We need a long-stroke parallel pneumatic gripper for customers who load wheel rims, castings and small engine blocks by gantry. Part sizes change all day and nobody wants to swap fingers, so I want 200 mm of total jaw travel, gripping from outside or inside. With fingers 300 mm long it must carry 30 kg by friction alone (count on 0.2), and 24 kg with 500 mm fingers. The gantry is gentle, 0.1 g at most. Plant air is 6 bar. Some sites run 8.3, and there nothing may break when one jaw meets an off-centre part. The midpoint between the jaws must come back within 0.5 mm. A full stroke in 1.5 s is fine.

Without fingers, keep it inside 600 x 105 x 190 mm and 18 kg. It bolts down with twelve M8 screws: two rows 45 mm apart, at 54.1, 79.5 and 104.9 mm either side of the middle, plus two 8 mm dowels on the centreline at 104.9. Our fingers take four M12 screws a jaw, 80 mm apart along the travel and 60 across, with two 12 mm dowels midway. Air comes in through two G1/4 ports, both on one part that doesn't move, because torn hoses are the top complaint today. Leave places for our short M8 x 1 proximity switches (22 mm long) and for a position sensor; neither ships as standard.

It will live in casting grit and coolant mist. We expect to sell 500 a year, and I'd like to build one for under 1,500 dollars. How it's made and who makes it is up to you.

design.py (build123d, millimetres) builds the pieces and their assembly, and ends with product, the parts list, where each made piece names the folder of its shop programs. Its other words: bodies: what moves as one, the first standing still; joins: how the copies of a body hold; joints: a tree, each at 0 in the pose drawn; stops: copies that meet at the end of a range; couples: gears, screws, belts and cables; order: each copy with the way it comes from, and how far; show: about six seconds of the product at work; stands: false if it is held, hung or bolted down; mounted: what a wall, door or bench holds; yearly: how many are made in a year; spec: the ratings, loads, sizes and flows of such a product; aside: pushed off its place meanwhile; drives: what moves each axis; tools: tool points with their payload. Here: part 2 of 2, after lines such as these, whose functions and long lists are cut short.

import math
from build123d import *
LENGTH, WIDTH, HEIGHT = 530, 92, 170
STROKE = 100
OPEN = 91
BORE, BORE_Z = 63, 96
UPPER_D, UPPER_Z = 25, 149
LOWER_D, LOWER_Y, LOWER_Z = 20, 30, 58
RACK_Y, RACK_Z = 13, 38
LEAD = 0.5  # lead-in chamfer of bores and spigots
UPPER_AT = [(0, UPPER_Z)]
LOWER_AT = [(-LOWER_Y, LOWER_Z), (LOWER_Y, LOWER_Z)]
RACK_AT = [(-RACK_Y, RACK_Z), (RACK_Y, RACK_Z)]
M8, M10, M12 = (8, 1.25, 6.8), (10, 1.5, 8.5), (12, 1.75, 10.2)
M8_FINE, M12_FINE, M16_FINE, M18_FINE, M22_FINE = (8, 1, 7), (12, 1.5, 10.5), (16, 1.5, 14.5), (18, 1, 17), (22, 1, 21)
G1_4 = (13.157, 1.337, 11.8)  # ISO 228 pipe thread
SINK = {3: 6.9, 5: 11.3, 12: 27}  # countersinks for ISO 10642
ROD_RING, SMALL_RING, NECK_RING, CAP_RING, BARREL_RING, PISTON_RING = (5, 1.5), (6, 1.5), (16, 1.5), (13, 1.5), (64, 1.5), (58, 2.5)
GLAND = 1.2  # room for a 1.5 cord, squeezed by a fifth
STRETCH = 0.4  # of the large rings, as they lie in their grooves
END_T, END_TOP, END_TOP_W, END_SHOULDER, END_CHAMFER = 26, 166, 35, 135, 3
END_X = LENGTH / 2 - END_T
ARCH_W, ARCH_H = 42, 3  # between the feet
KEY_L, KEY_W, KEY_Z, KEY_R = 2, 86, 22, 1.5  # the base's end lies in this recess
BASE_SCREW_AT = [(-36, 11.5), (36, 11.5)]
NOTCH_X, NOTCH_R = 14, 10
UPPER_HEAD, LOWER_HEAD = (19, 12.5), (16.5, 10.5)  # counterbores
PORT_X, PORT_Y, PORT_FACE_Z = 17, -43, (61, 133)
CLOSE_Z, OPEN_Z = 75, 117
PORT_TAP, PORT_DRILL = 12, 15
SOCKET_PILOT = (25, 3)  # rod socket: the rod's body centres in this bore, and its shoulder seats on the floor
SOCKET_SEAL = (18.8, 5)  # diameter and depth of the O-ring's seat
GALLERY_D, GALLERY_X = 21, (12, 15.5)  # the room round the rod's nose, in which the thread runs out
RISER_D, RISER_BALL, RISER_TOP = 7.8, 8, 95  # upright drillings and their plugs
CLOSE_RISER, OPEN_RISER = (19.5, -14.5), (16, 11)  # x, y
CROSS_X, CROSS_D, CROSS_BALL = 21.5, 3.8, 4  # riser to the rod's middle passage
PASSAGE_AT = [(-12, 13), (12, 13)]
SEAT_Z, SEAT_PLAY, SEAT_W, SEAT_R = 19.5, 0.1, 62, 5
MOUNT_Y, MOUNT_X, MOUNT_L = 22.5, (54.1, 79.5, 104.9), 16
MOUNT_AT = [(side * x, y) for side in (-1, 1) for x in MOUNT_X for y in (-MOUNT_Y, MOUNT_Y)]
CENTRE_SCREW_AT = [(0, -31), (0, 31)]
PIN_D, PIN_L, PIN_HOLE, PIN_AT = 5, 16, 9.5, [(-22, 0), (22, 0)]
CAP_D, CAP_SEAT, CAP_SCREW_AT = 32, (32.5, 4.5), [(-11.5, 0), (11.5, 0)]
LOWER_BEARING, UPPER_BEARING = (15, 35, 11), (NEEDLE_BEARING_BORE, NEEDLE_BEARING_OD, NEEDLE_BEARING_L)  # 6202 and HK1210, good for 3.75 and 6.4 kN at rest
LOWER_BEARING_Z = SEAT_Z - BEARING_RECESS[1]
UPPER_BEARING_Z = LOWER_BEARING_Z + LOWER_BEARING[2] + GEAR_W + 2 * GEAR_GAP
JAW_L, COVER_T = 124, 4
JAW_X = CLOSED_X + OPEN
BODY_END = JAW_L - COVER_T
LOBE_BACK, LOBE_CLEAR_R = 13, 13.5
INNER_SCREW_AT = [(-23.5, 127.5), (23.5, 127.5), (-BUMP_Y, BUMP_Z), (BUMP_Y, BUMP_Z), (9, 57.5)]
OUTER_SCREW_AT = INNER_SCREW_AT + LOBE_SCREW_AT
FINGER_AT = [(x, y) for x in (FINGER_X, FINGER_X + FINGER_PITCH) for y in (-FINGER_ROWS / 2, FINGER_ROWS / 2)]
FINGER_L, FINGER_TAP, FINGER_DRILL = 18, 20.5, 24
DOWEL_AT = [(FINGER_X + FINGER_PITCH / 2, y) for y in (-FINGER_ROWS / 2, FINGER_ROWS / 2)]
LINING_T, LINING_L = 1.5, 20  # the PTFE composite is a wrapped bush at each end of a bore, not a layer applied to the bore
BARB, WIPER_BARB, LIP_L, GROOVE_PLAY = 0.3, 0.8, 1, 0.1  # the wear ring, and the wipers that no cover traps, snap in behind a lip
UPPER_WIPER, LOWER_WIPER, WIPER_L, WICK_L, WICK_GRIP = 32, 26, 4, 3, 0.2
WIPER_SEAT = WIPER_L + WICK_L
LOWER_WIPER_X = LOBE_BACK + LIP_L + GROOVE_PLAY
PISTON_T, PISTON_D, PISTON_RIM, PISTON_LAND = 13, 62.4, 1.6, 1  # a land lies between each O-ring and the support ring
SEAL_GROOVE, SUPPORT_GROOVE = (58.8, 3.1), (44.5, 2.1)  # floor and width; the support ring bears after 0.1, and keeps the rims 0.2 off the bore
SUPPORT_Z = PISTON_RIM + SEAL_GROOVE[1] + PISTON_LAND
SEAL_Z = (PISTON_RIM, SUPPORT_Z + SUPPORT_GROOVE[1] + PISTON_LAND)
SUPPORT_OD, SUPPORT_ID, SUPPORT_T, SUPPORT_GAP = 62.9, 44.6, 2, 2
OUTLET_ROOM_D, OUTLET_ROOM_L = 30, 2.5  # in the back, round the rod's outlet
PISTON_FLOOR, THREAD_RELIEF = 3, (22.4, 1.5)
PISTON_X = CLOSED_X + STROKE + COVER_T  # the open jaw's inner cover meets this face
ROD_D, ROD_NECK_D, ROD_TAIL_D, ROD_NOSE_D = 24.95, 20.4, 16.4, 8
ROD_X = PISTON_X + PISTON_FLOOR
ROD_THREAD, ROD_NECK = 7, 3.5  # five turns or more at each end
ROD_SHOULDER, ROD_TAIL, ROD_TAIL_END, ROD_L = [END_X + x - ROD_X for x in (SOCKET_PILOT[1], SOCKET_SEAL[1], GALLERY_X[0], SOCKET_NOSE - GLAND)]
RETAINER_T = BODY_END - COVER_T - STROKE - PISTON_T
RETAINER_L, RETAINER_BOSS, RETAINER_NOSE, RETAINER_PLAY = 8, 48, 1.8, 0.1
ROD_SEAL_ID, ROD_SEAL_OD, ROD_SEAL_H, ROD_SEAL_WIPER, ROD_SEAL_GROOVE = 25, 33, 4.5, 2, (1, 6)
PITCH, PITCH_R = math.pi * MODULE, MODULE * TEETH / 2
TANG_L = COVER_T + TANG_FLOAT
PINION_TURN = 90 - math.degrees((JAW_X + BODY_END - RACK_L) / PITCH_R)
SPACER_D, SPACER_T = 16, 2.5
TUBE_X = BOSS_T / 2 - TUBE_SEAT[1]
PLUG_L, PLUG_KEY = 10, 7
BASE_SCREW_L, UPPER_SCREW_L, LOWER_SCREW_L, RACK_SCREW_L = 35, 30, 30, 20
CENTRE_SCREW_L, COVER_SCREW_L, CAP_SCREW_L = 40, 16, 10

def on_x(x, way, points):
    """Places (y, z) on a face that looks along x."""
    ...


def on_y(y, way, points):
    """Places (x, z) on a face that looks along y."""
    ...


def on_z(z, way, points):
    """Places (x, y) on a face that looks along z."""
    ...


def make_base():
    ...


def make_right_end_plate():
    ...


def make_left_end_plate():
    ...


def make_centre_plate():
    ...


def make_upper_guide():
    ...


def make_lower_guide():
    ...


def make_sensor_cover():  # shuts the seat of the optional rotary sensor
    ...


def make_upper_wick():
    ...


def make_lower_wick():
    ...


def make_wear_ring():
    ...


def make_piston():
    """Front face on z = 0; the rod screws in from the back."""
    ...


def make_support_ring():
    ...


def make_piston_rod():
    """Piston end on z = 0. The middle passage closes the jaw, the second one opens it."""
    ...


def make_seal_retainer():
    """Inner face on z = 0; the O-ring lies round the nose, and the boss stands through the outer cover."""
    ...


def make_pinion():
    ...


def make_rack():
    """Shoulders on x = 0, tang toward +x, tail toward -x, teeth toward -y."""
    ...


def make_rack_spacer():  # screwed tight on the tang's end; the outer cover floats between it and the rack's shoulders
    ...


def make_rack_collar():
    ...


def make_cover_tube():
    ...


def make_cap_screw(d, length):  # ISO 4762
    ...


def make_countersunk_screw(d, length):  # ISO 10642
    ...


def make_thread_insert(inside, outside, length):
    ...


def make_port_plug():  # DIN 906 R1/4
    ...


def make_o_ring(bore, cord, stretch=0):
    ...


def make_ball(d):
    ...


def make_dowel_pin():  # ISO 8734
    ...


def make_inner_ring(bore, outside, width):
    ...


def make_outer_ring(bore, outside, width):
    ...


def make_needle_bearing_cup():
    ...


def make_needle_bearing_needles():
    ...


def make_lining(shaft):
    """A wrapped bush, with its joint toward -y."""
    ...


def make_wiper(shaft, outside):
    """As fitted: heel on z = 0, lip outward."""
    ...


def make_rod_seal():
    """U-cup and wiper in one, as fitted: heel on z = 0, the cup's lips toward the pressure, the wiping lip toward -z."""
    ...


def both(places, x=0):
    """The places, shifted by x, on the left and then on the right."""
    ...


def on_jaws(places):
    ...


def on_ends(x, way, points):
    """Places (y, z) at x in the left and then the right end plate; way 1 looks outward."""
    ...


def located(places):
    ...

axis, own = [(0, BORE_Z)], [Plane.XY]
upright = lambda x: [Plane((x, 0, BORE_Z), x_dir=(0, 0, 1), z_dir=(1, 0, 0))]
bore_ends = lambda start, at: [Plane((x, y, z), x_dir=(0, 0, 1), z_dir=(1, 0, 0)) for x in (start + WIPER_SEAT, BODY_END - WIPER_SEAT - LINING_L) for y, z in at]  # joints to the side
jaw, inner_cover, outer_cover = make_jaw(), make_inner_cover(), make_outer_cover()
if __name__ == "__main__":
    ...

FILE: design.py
    lower_guide, upper_lining, lower_lining = make_lower_guide(), make_lining(UPPER_D), make_lining(LOWER_D)
    upper_wick, lower_wick, wear_ring = make_upper_wick(), make_lower_wick(), make_wear_ring()
    upper_wiper, lower_wiper = make_wiper(UPPER_D, UPPER_WIPER), make_wiper(LOWER_D, LOWER_WIPER)
    piston, rod, support, retainer, rod_seal = make_piston(), make_piston_rod(), make_support_ring(), make_seal_retainer(), make_rod_seal()
    rack, spacer, collar, tube = make_rack(), make_rack_spacer(), make_rack_collar(), make_cover_tube()
    rod_ring, small_ring, neck_ring = make_o_ring(*ROD_RING), make_o_ring(*SMALL_RING), make_o_ring(*NECK_RING)
    barrel_ring, piston_ring = make_o_ring(*BARREL_RING, STRETCH), make_o_ring(*PISTON_RING, STRETCH)
    base_screw, upper_screw = make_cap_screw(12, BASE_SCREW_L), make_cap_screw(12, UPPER_SCREW_L)
    lower_screw, rack_screw = make_cap_screw(10, LOWER_SCREW_L), make_cap_screw(8, RACK_SCREW_L)
    centre_screw, cover_screw, cap_screw = make_countersunk_screw(12, CENTRE_SCREW_L), make_countersunk_screw(5, COVER_SCREW_L), make_countersunk_screw(3, CAP_SCREW_L)
    finger_insert, base_insert = make_thread_insert(12, 16, FINGER_L), make_thread_insert(8, 12, MOUNT_L)
    plug, pin, riser_ball, cross_ball = make_port_plug(), make_dowel_pin(), make_ball(RISER_BALL), make_ball(CROSS_BALL)
    sunk = lambda size: (SINK[size] - 2.24 * size) / 2  # a head lies this far under the face
    cap_z, retainer_x = CAP_SEAT[1] - COVER_T, BODY_END - RETAINER_T
    assembly = Compound(children=[
        Pos(0, 0, 0) * make_base(),  # Base-1
        Pos(-END_X, 0, 0) * make_left_end_plate(),  # Left end plate-1
        Pos(END_X, 0, 0) * make_right_end_plate(),  # Right end plate-1
        Pos(0, 0, 0) * make_centre_plate(),  # Centre plate-1
        located(on_x(0, 1, UPPER_AT))[0] * make_upper_guide(),  # Upper guide-1
        *[p * lower_guide for p in located(on_x(0, 1, LOWER_AT))],  # Lower guide
        *[p * jaw for p in on_jaws(own)],  # Jaw
        *[p * inner_cover for p in on_jaws(own)],  # Inner cover
        *[p * outer_cover for p in both(own, JAW_X + BODY_END)],  # Outer cover
        *[p * cover_screw for p in on_jaws(on_x(sunk(5), -1, INNER_SCREW_AT) + on_x(JAW_L - sunk(5), 1, OUTER_SCREW_AT))],  # Cover screw
        *[p * finger_insert for p in on_jaws(on_z(HEIGHT, 1, FINGER_AT))],  # Finger insert
        *[p * upper_lining for p in on_jaws(bore_ends(COVER_T, UPPER_AT))],  # Upper lining
        *[p * lower_lining for p in on_jaws(bore_ends(LOWER_WIPER_X, LOWER_AT))],  # Lower lining
        *[p * upper_wick for p in on_jaws(on_x(COVER_T + WIPER_SEAT, -1, UPPER_AT) + on_x(BODY_END - WIPER_SEAT, 1, UPPER_AT))],  # Upper wick
        *[p * lower_wick for p in on_jaws(on_x(LOWER_WIPER_X + WIPER_SEAT, -1, LOWER_AT) + on_x(BODY_END - WIPER_SEAT, 1, LOWER_AT))],  # Lower wick
        *[p * upper_wiper for p in on_jaws(on_x(COVER_T + WIPER_L, -1, UPPER_AT) + on_x(BODY_END - WIPER_L, 1, UPPER_AT))],  # Upper wiper
        *[p * lower_wiper for p in on_jaws(on_x(LOWER_WIPER_X + WIPER_L, -1, LOWER_AT) + on_x(BODY_END - WIPER_L, 1, LOWER_AT))],  # Lower wiper
        *[p * wear_ring for p in on_jaws(on_x(LOBE_BACK + LIP_L + GROOVE_PLAY / 2, 1, RACK_AT[1:]))],  # Wear ring
        *[p * retainer for p in on_jaws(on_x(retainer_x, 1, axis))],  # Seal retainer
        *[p * rod_seal for p in on_jaws(on_x(retainer_x + ROD_SEAL_GROOVE[1], -1, axis))],  # Rod seal
        *[p * barrel_ring for p in on_jaws(on_x(COVER_T + GLAND / 2, 1, axis) + on_x(retainer_x + RETAINER_NOSE - BARREL_RING[1] / 2, 1, axis))],  # Barrel O-ring
        *[p * piston for p in both(upright(PISTON_X))],  # Piston
        *[p * rod for p in both(upright(ROD_X))],  # Piston rod
        *[p * support for p in both(upright(PISTON_X + SUPPORT_Z + (SUPPORT_GROOVE[1] - SUPPORT_T) / 2))],  # Support ring
        *[p * piston_ring for p in both(upright(SEAL_Z[0]) + upright(SEAL_Z[1]), PISTON_X + SEAL_GROOVE[1] / 2)],  # Piston O-ring
        *[p * rod_ring for p in both(upright(ROD_X - GLAND / 2) + upright(ROD_X + ROD_L + GLAND / 2))],  # Rod end O-ring
        *[p * neck_ring for p in both(upright(END_X + (SOCKET_PILOT[1] + SOCKET_SEAL[1]) / 2))],  # Rod neck O-ring
        *[p * small_ring for p in on_ends(KEY_L + GLAND / 2, 1, PASSAGE_AT)],  # Passage O-ring
        *[p * Pos(0, RACK_Y, RACK_Z) * rack for p in both(own, JAW_X + BODY_END)],  # Rack
        *[p * spacer for p in on_jaws(on_x(BODY_END + TANG_L, 1, RACK_AT[1:]))],  # Rack spacer
        *[p * rack_screw for p in on_jaws(on_x(BODY_END + TANG_L + SPACER_T, 1, RACK_AT[1:]))],  # Rack screw
        *[p * collar for p in both(on_x(TUBE_X, 1, RACK_AT[1:]))],  # Rack collar
        *[p * tube for p in both(on_x(TUBE_X, 1, RACK_AT[:1]))],  # Cover tube
        Pos(0, 0, LOWER_BEARING_Z) * Rot(0, 0, PINION_TURN) * make_pinion(),  # Pinion-1
        Pos(0, 0, LOWER_BEARING_Z) * make_inner_ring(*LOWER_BEARING),  # Lower bearing inner ring-1
        Pos(0, 0, LOWER_BEARING_Z) * make_outer_ring(*LOWER_BEARING),  # Lower bearing outer ring-1
        Pos(0, 0, UPPER_BEARING_Z) * make_needle_bearing_needles(),  # Upper bearing needles-1
        Pos(0, 0, UPPER_BEARING_Z) * make_needle_bearing_cup(),  # Upper bearing cup-1
        *[p * upper_screw for p in on_ends(END_T - UPPER_HEAD[1], 1, UPPER_AT)],  # Upper guide screw
        *[p * lower_screw for p in on_ends(END_T - LOWER_HEAD[1], 1, LOWER_AT)],  # Lower guide screw
        *[p * base_screw for p in on_ends(NOTCH_X, 1, BASE_SCREW_AT)],  # Base screw
        *[p * centre_screw for p in located(on_z(sunk(12), -1, CENTRE_SCREW_AT))],  # Centre screw
        *[p * pin for p in located(on_z(SEAT_Z - PIN_L / 2, 1, PIN_AT))],  # Dowel pin
        *[p * base_insert for p in located(on_z(LEAD, -1, MOUNT_AT))],  # Base insert
        *[p * plug for p in located(on_y(PORT_Y, -1, [(-END_X - PORT_X, CLOSE_Z), (-END_X - PORT_X, OPEN_Z)]))],  # Port plug
        *[Pos(side * (END_X + x), y, ARCH_H + RISER_BALL / 2) * riser_ball for side in (-1, 1) for x, y in (CLOSE_RISER, OPEN_RISER)],  # Large ball plug
        *[Pos(side * (END_X + CROSS_X), PORT_Y + CROSS_BALL / 2, BORE_Z) * cross_ball for side in (-1, 1)],  # Small ball plug
        Pos(0, 0, CAP_SEAT[1]) * Rot(180, 0, 0) * make_sensor_cover(),  # Sensor cover-1
        Pos(0, 0, CAP_SEAT[1] + GLAND / 2) * make_o_ring(*CAP_RING),  # Sensor cover O-ring-1
        *[p * cap_screw for p in located(on_z(cap_z + sunk(3), -1, CAP_SCREW_AT))],  # Sensor cover screw
    ])


def copies(name, *numbers):
    return [f"{name}-{n}" for n in numbers]


def of_side(name, side, each=1):
    """The copies of a piece on the left (0) or the right (1), which have that many each."""
    return copies(name, *range(side * each + 1, (side + 1) * each + 1))


def thread(size, male, start, end):
    return {"male": male, "d": size[0], "pitch": size[1], "from": start, "to": end}


def made(folder, material, finish, *threads):
    return {"folder": folder, "material": material, "finish": finish, **({"threads": list(threads)} if threads else {})}


def end_plate_threads(way):
    ports = [thread(G1_4, False, [way * PORT_X, PORT_Y, z], [way * PORT_X, PORT_Y + PORT_TAP, z]) for z in (CLOSE_Z, OPEN_Z)]
    return [thread(M18_FINE, False, [way * SOCKET_SEAL[1], 0, BORE_Z], [way * GALLERY_X[0], 0, BORE_Z]), *ports]


def o_ring(size):
    return {"bought": f"ORING {size[0]}x{size[1]}", "material": "rubber NBR", "finish": "black rubber"}


def insert(inside, outside, length, grams):
    return {"bought": f"solid thread insert M{inside[0]} in M{outside[0]}x{outside[1]}, {length} long, with locking patch", "material": "stainless steel 303", "finish": "stainless steel", "grams": grams,
            "threads": [thread(outside, True, [0, 0, 0], [0, 0, -length]), thread(inside, False, [0, 0, 0], [0, 0, -length])]}


def wiper(shaft, outside, grams):
    return {"bought": f"rod wiper seal {shaft} x {outside} x {WIPER_L}, polyurethane, for a closed groove", "material": "TPU", "finish": "black rubber", "grams": grams}


def lining(shaft, grams):
    return {"bought": f"wrapped composite bush {shaft} x {shaft + 2 * LINING_T:g} x {LINING_L}", "material": "mild steel strip with sintered bronze and PTFE lining", "finish": "tin-plated steel", "grams": grams}


JAW_PARTS = {"Jaw": 1, "Inner cover": 1, "Outer cover": 1, "Cover screw": len(INNER_SCREW_AT + OUTER_SCREW_AT), "Finger insert": 4, "Upper lining": 2, "Lower lining": 4, "Upper wick": 2, "Lower wick": 4,
             "Upper wiper": 2, "Lower wiper": 4, "Wear ring": 1, "Seal retainer": 1, "Rod seal": 1, "Barrel O-ring": 2, "Rack": 1, "Rack spacer": 1, "Rack screw": 1}
HELD_IN_JAW = {"Upper lining": "press", "Lower lining": "press", "Wear ring": "snap"}
NEEDLE_BEARING = "drawn cup needle bearing HK1210, 12 x 16 x 10"
END_PLATES, GUIDES = ("Left end plate-1", "Right end plate-1"), ["Upper guide-1", "Lower guide-1", "Lower guide-2"]
STAND_OFF = 1  # of each end plate, while the base goes in


def guide_screws(side):
    return of_side("Upper guide screw", side) + of_side("Lower guide screw", side, 2)


def with_end_plate(side):
    """What an end plate takes along when it is drawn out."""
    each = {"Large ball plug": 2, "Small ball plug": 1, "Passage O-ring": 2, "Piston rod": 1, "Rod end O-ring": 2, "Rod neck O-ring": 1, "Piston": 1, "Support ring": 1, "Piston O-ring": 2}
    left_only = [*copies("Port plug", 1, 2), *guide_screws(0), *GUIDES] if side == 0 else []
    return [END_PLATES[side], *(c for name, n in each.items() for c in of_side(name, side, n)), *left_only]


def jaw_steps(side):
    """Builds one jaw with its cylinder, rack and end plate."""
    own = lambda name, each=None: of_side(name, side, each or JAW_PARTS.get(name, 1))
    name, out, inward = ("left", "right")[side], [2 * side - 1, 0, 0], [1 - 2 * side, 0, 0]
    put = lambda what, way, travel: {"put": what, "from": way, "travel": travel}
    plugs = [put(copies("Port plug", 1, 2), [0, -1, 0], 20)] if side == 0 else []
    return [
        {"group": f"{name} end plate", "steps": [
            {"put": [END_PLATES[side]]}, put(own("Large ball plug", 2), [0, 0, -1], 20), put(own("Small ball plug"), [0, -1, 0], 15), *plugs,
            put(own("Rod end O-ring", 2)[1:], inward, 30), put(own("Passage O-ring", 2), inward, 15)]},
        {"group": f"{name} piston", "steps": [
            {"put": own("Piston")}, put(own("Support ring"), [0, 0, -1], 70), put(own("Rod end O-ring", 2)[:1], out, 20), put(own("Piston rod"), out, 20),
            put(own("Piston O-ring", 2)[:1], inward, 15), put(own("Piston O-ring", 2)[1:], out, 150), put(own("Rod neck O-ring"), out, 30)]},
        {"group": f"{name} retainer", "steps": [{"put": own("Seal retainer")}, put(own("Rod seal"), inward, 15), put(own("Barrel O-ring")[1:], inward, 15)]},
        {"group": f"{name} jaw", "steps": [
            {"put": own("Jaw")}, put(own("Finger insert"), [0, 0, 1], 30),
            put(own("Upper lining")[:1] + own("Lower lining")[:2], inward, 45), put(own("Upper lining")[1:] + own("Lower lining")[2:], out, 35),
            put(own("Upper wick")[:1] + own("Lower wick")[:2], inward, 25), put(own("Upper wiper")[:1] + own("Lower wiper")[:2], inward, 25), put(own("Wear ring"), inward, 25),
            put(own("Upper wick")[1:] + own("Lower wick")[2:], out, 15), put(own("Upper wiper")[1:] + own("Lower wiper")[2:], out, 15),
            put([f"@{name} retainer"], out, 15), put(own("Outer cover"), out, 15), put(own("Cover screw")[len(INNER_SCREW_AT):], out, 25),
            put(own("Rack"), inward, JAW_L + 10), put(own("Rack spacer"), out, 15), put(own("Rack screw"), out, 30),
            put([f"@{name} piston"], inward, 165), put([f"@{name} end plate"], out, 30),
            put(own("Barrel O-ring")[:1], inward, 15), put(own("Inner cover"), inward, 15), put(own("Cover screw")[:len(INNER_SCREW_AT)], inward, 25)]}]


ANODISED, NICKEL, OXIDE = "#3e3f4b anodised", "#ddd2d4 nickel", "#62626a steel"
RATED, PEAK = [round(bar / 10 * math.pi / 4 * BORE ** 2) for bar in (6, 8.3)]  # N, each jaw
TRAVEL = [-OPEN, STROKE - OPEN]

# Supply: air at 6 bar (2.8 to 8.3) from a four-way valve outside, at the right end plate's two G1/4 ports. There are no electric parts.
# The valve's exhaust throttles set the speed; the stroke ends on the piston's faces, without pads.
# Close: lower port, riser, cross drilling, the rod's middle passage, the room between piston and inner cover.
# Open: upper port, slanted drilling, the room round the rod's nose, the rod's second passage, the room between piston and retainer.
# Each riser also feeds a passage in the base, and through it the left end plate, whose ports are plugged.
product = {
    "name": "Long-stroke parallel pneumatic gripper, 63 mm bore, 200 mm travel",
    "yearly": 500,
    "pieces": {
        "Base": made("base", "aluminium 6063-T6", ANODISED),
        "Left end plate": made("left_end_plate", "aluminium 6061-T6", ANODISED, *end_plate_threads(-1)),
        "Right end plate": made("right_end_plate", "aluminium 6061-T6", ANODISED, *end_plate_threads(1)),
        "Centre plate": made("centre_plate", "aluminium 6061-T6", ANODISED),
        "Upper guide": made("upper_guide", "hardened shaft steel", "chrome"),
        "Lower guide": made("lower_guide", "hardened shaft steel", "chrome"),
        "Jaw": made("jaw", "aluminium 6061-T6", ANODISED),
        "Inner cover": made("inner_cover", "structural steel S355", NICKEL),
        "Outer cover": made("outer_cover", "structural steel S355", NICKEL),
        "Sensor cover": made("sensor_cover", "structural steel S355", NICKEL),
        "Upper wick": made("upper_wick", "felt", "felt"),
        "Lower wick": made("lower_wick", "felt", "felt"),
        "Wear ring": made("wear_ring", "acetal (POM)", "black plastic"),
        "Seal retainer": made("seal_retainer", "aluminium 6061-T6", "aluminium"),
        "Piston": made("piston", "aluminium 6061-T6", "aluminium", thread(M22_FINE, False, [0, 0, PISTON_T - OUTLET_ROOM_L], [0, 0, PISTON_FLOOR + THREAD_RELIEF[1]])),
        "Piston rod": made("piston_rod", "aluminium 6061-T6", "aluminium", thread(M22_FINE, True, [0, 0, 0], [0, 0, ROD_THREAD]),
                           thread(M18_FINE, True, [0, 0, ROD_TAIL_END], [0, 0, ROD_TAIL])),
        "Support ring": made("support_ring", "acetal (POM)", "white plastic"),
        "Rack": made("rack", "alloy steel 42CrMo4", "steel"),
        "Rack spacer": made("rack_spacer", "alloy steel 42CrMo4", "blackened steel"),
        "Rack collar": made("rack_collar", "aluminium 6061-T6", ANODISED),
        "Cover tube": made("cover_tube", "aluminium 6061-T6", ANODISED),
        "Pinion": made("pinion", "case-hardening steel 16MnCr5", "steel"),
        "Cover screw": {"bought": f"ISO10642 M5x{COVER_SCREW_L}", "finish": OXIDE},
        "Centre screw": {"bought": f"ISO10642 M12x{CENTRE_SCREW_L}", "finish": OXIDE},
        "Sensor cover screw": {"bought": f"ISO10642 M3x{CAP_SCREW_L}", "finish": OXIDE},
        "Upper guide screw": {"bought": f"ISO4762 M12x{UPPER_SCREW_L}", "finish": OXIDE},
        "Lower guide screw": {"bought": f"ISO4762 M10x{LOWER_SCREW_L}", "finish": OXIDE},
        "Base screw": {"bought": f"ISO4762 M12x{BASE_SCREW_L}", "finish": OXIDE},
        "Rack screw": {"bought": f"ISO4762 M8x{RACK_SCREW_L}", "finish": OXIDE},
        "Finger insert": insert(M12, M16_FINE, FINGER_L, 13),
        "Base insert": insert(M8, M12_FINE, MOUNT_L, 8),
        "Dowel pin": {"bought": "hardened dowel pin 5 m6 x 16, steel, ISO 8734", "material": "hardened steel, 60 HRC", "finish": "ground steel", "grams": 2.47},
        "Port plug": {"bought": "taper screw plug DIN906 R1/4, steel, hexagon socket 7", "material": "mild steel S235", "finish": "zinc steel", "grams": 8.1,
                      "threads": [{**thread(G1_4, True, [0, 0, 0], [0, 0, -PLUG_L]), "taper": "1:16"}]},  # with thread sealant; drawn without its taper
        "Large ball plug": {"bought": f"BALL {RISER_BALL}"},
        "Small ball plug": {"bought": f"BALL {CROSS_BALL}"},
        "Lower bearing inner ring": {"bought": "BEARING 6202"},
        "Lower bearing outer ring": {"bought": "BEARING 6202"},
        "Upper bearing needles": {"bought": NEEDLE_BEARING, "material": "bearing steel 100Cr6 needles in a steel cage", "finish": "bright steel", "grams": 2.07},
        "Upper bearing cup": {"bought": NEEDLE_BEARING, "material": "case-hardened sheet steel", "finish": "bright steel", "grams": 2.53},
        "Upper lining": lining(UPPER_D, 18.73),
        "Lower lining": lining(LOWER_D, 15.2),
        "Upper wiper": wiper(UPPER_D, UPPER_WIPER, 1.2),
        "Lower wiper": wiper(LOWER_D, LOWER_WIPER, 0.8),
        "Rod seal": {"bought": "pneumatic rod seal with wiper lip 25 x 33 x 6.5, polyurethane u-cup, 12 bar", "material": "TPU", "finish": "blue", "grams": 1.75},
        "Barrel O-ring": o_ring(BARREL_RING),
        "Piston O-ring": o_ring(PISTON_RING),
        "Rod end O-ring": o_ring(ROD_RING),
        "Rod neck O-ring": o_ring(NECK_RING),
        "Passage O-ring": o_ring(SMALL_RING),
        "Sensor cover O-ring": o_ring(CAP_RING),
    },
    "bodies": {
        "frame": ["Base-1"],
        "left jaw": [c for name, each in JAW_PARTS.items() for c in of_side(name, 0, each)],
        "right jaw": [c for name, each in JAW_PARTS.items() for c in of_side(name, 1, each)],
        "pinion": ["Pinion-1", "Lower bearing inner ring-1"],
    },
    "joins": [
        *[[c, f"Jaw-{side + 1}", how] for side in (0, 1) for name, how in HELD_IN_JAW.items() for c in of_side(name, side, JAW_PARTS[name])],
        *[[c, f"Jaw-{side + 1}", "snap"] for side in (0, 1) for c in of_side("Lower wiper", side, 4)[:2]],  # the covers trap the other wipers
        *[[c, END_PLATES[side], "press"] for side in (0, 1) for c in of_side("Large ball plug", side, 2) + of_side("Small ball plug", side)],
        *[[c, "Centre plate-1", "press"] for c in copies("Rack collar", 1, 2) + copies("Cover tube", 1, 2) + ["Upper bearing cup-1"]],
        *[[f"Support ring-{n}", f"Piston-{n}", "snap"] for n in (1, 2)],
        *[[c, "Base-1", "press"] for c in copies("Dowel pin", 1, 2)],
        *[[c, f"Jaw-{side + 1}", "glue"] for side in (0, 1) for c in of_side("Finger insert", side, 4)],  # screwed in, and held by their locking patch
        *[[c, "Base-1", "glue"] for c in copies("Base insert", *range(1, 13))],  # likewise
        *[[a, b, "glue"] for n in (1, 2) for a, b in ((f"Piston-{n}", f"Piston rod-{n}"), (f"Piston rod-{n}", END_PLATES[n - 1]),
                                                      (f"Rack screw-{n}", f"Rack-{n}"))],  # threads under reversing load: the piston's locker is permanent, tools undo the others
        ["Lower bearing inner ring-1", "Pinion-1", "press"],
    ],

    "joints": [
        {"name": "right jaw", "type": "slide", "on": "frame", "moves": "right jaw", "at": [JAW_X + JAW_L / 2, 0, UPPER_Z], "axis": [1, 0, 0], "range": TRAVEL},
        {"name": "pinion", "type": "hinge", "on": "frame", "moves": "pinion", "at": [0, 0, RACK_Z], "axis": [0, 0, 1]},
        {"name": "left jaw", "type": "slide", "on": "frame", "moves": "left jaw", "at": [-JAW_X - JAW_L / 2, 0, UPPER_Z], "axis": [-1, 0, 0], "range": TRAVEL},
    ],
    "couples": [
        {"follows": "pinion", "drive": "right jaw", "ratio": -math.degrees(1 / PITCH_R), "between": ["Pinion-1", "Rack-2"]},
        {"follows": "left jaw", "drive": "pinion", "ratio": -math.radians(PITCH_R), "between": ["Rack-1", "Pinion-1"]},
    ],
    "stops": [{"joint": joint, "at": at, "between": [f"{part}-{n}", f"Piston-{n}"]}
              for n, joint in ((1, "left jaw"), (2, "right jaw")) for at, part in zip(TRAVEL, ("Seal retainer", "Inner cover"))],
    "drives": [{"joint": joint, "by": [f"Piston-{n}", f"Jaw-{n}"], "rated": RATED, "peak": PEAK, "speed": 77, "brake": False}
               for n, joint in ((1, "left jaw"), (2, "right jaw"))],  # closing at 6 and 8.3 bar, before friction; opening gives 1577 and 2182
    "tools": [{"on": f"Jaw-{n}", "at": [way * (JAW_X + DOWEL_AT[0][0]), 0, HEIGHT], "payload_kg": 15} for n, way in ((1, -1), (2, 1))],  # an estimate, for fingers to 300 long; 12 at 500
    "stands": False, "mounted": ["Base-1"],  # bolted to a robot or gantry by the base's twelve M8 inserts
    "order": [
        *jaw_steps(0), *jaw_steps(1),
        {"group": "base", "steps": [
            {"put": ["Base-1"]}, {"put": copies("Base insert", *range(1, 13)), "from": [0, 0, -1], "travel": 25}, {"put": copies("Dowel pin", 1, 2), "from": [0, 0, 1], "travel": 30}]},
        {"group": "pinion", "steps": [{"put": ["Pinion-1"]}, {"put": ["Lower bearing inner ring-1", "Lower bearing outer ring-1"], "from": [0, 0, -1], "travel": 15}]},
        {"group": "centre", "steps": [
            {"put": ["Centre plate-1"]}, {"put": ["Upper bearing needles-1", "Upper bearing cup-1"], "from": [0, 0, -1], "travel": 45},
            {"put": ["Rack collar-1", "Cover tube-1"], "from": [-1, 0, 0], "travel": 20}, {"put": ["Rack collar-2", "Cover tube-2"], "from": [1, 0, 0], "travel": 20}]},
        {"put": ["@left jaw"]},
        {"put": GUIDES, "from": [1, 0, 0], "travel": 150},
        {"put": guide_screws(0), "from": [-1, 0, 0], "travel": 55},  # they hold the guides and clock the end plate while the rest slides on
        {"put": ["@centre"], "from": [1, 0, 0], "travel": 500},
        {"put": ["@right jaw"], "from": [1, 0, 0], "travel": 280},
        {"put": ["@pinion"], "from": [0, 0, -1], "travel": 60},  # by hand, with both jaws shut on the centre plate: it then enters on the right tooth only
        # the end plates stand apart, so that the base passes clear of the passage O-rings; the screws then close these along their axis
        {"put": ["@base"], "from": [0, 0, -1], "travel": 50, "aside": {c: [(2 * side - 1) * STAND_OFF, 0, 0] for side in (0, 1) for c in with_end_plate(side)}},
        {"put": copies("Centre screw", 1, 2), "from": [0, 0, -1], "travel": 50},
        *[{"put": of_side("Base screw", side, 2), "from": [2 * side - 1, 0, 0], "travel": 55} for side in (0, 1)],
        {"put": guide_screws(1), "from": [1, 0, 0], "travel": 55},
        {"put": ["Sensor cover O-ring-1"], "from": [0, 0, -1], "travel": 15},
        {"put": ["Sensor cover-1"], "from": [0, 0, -1], "travel": 15},
        {"put": copies("Sensor cover screw", 1, 2), "from": [0, 0, -1], "travel": 20},
    ],
    "show": [{"move": {"right jaw": TRAVEL[0]}, "seconds": 1.3}, {"move": {"right jaw": TRAVEL[1]}, "seconds": 1.3},
             {"move": {"right jaw": -STROKE / 2}, "seconds": 1}, {"move": {"right jaw": -STROKE / 2}, "seconds": 1}, {"move": {"right jaw": 0}, "seconds": 1}],
    "spec": {
        "size": [LENGTH, WIDTH, HEIGHT],
        "grams": 15800,
        "mates": [["Right end plate-1", "G1/4"], ["Finger insert-1", "M12"], ["Base insert-1", "M8"]],
        "work": [{"drive": "right jaw", "by": "fluid", "out": "left jaw", "travel": STROKE}],
        "loads": [*[{"in": f"Jaw-{n}", "bar": 8.3} for n in (1, 2)],
                  *[{"on": f"Jaw-{n}", "newtons": PEAK, "way": [way, 0, 0], "at": [way * (JAW_X + DOWEL_AT[0][0]), 0, HEIGHT]} for n, way in ((1, -1), (2, 1))],
                  {"joint": "pinion", "newton_metres": round(PEAK * PITCH_R / 1000)}],  # one jaw meets an off-centre part, and the other's whole force passes through the racks
        "flows": [{"of": "air", "bar": 6, "in": [END_X + PORT_X, PORT_Y + 2, port], "out": [way * x, 0, BORE_Z + ROD_D], "bore": 2.5}
                  for port, x in ((CLOSE_Z, PISTON_X - 4), (OPEN_Z, PISTON_X + 2 * PISTON_T)) for way in (-1, 1)],
    },
}
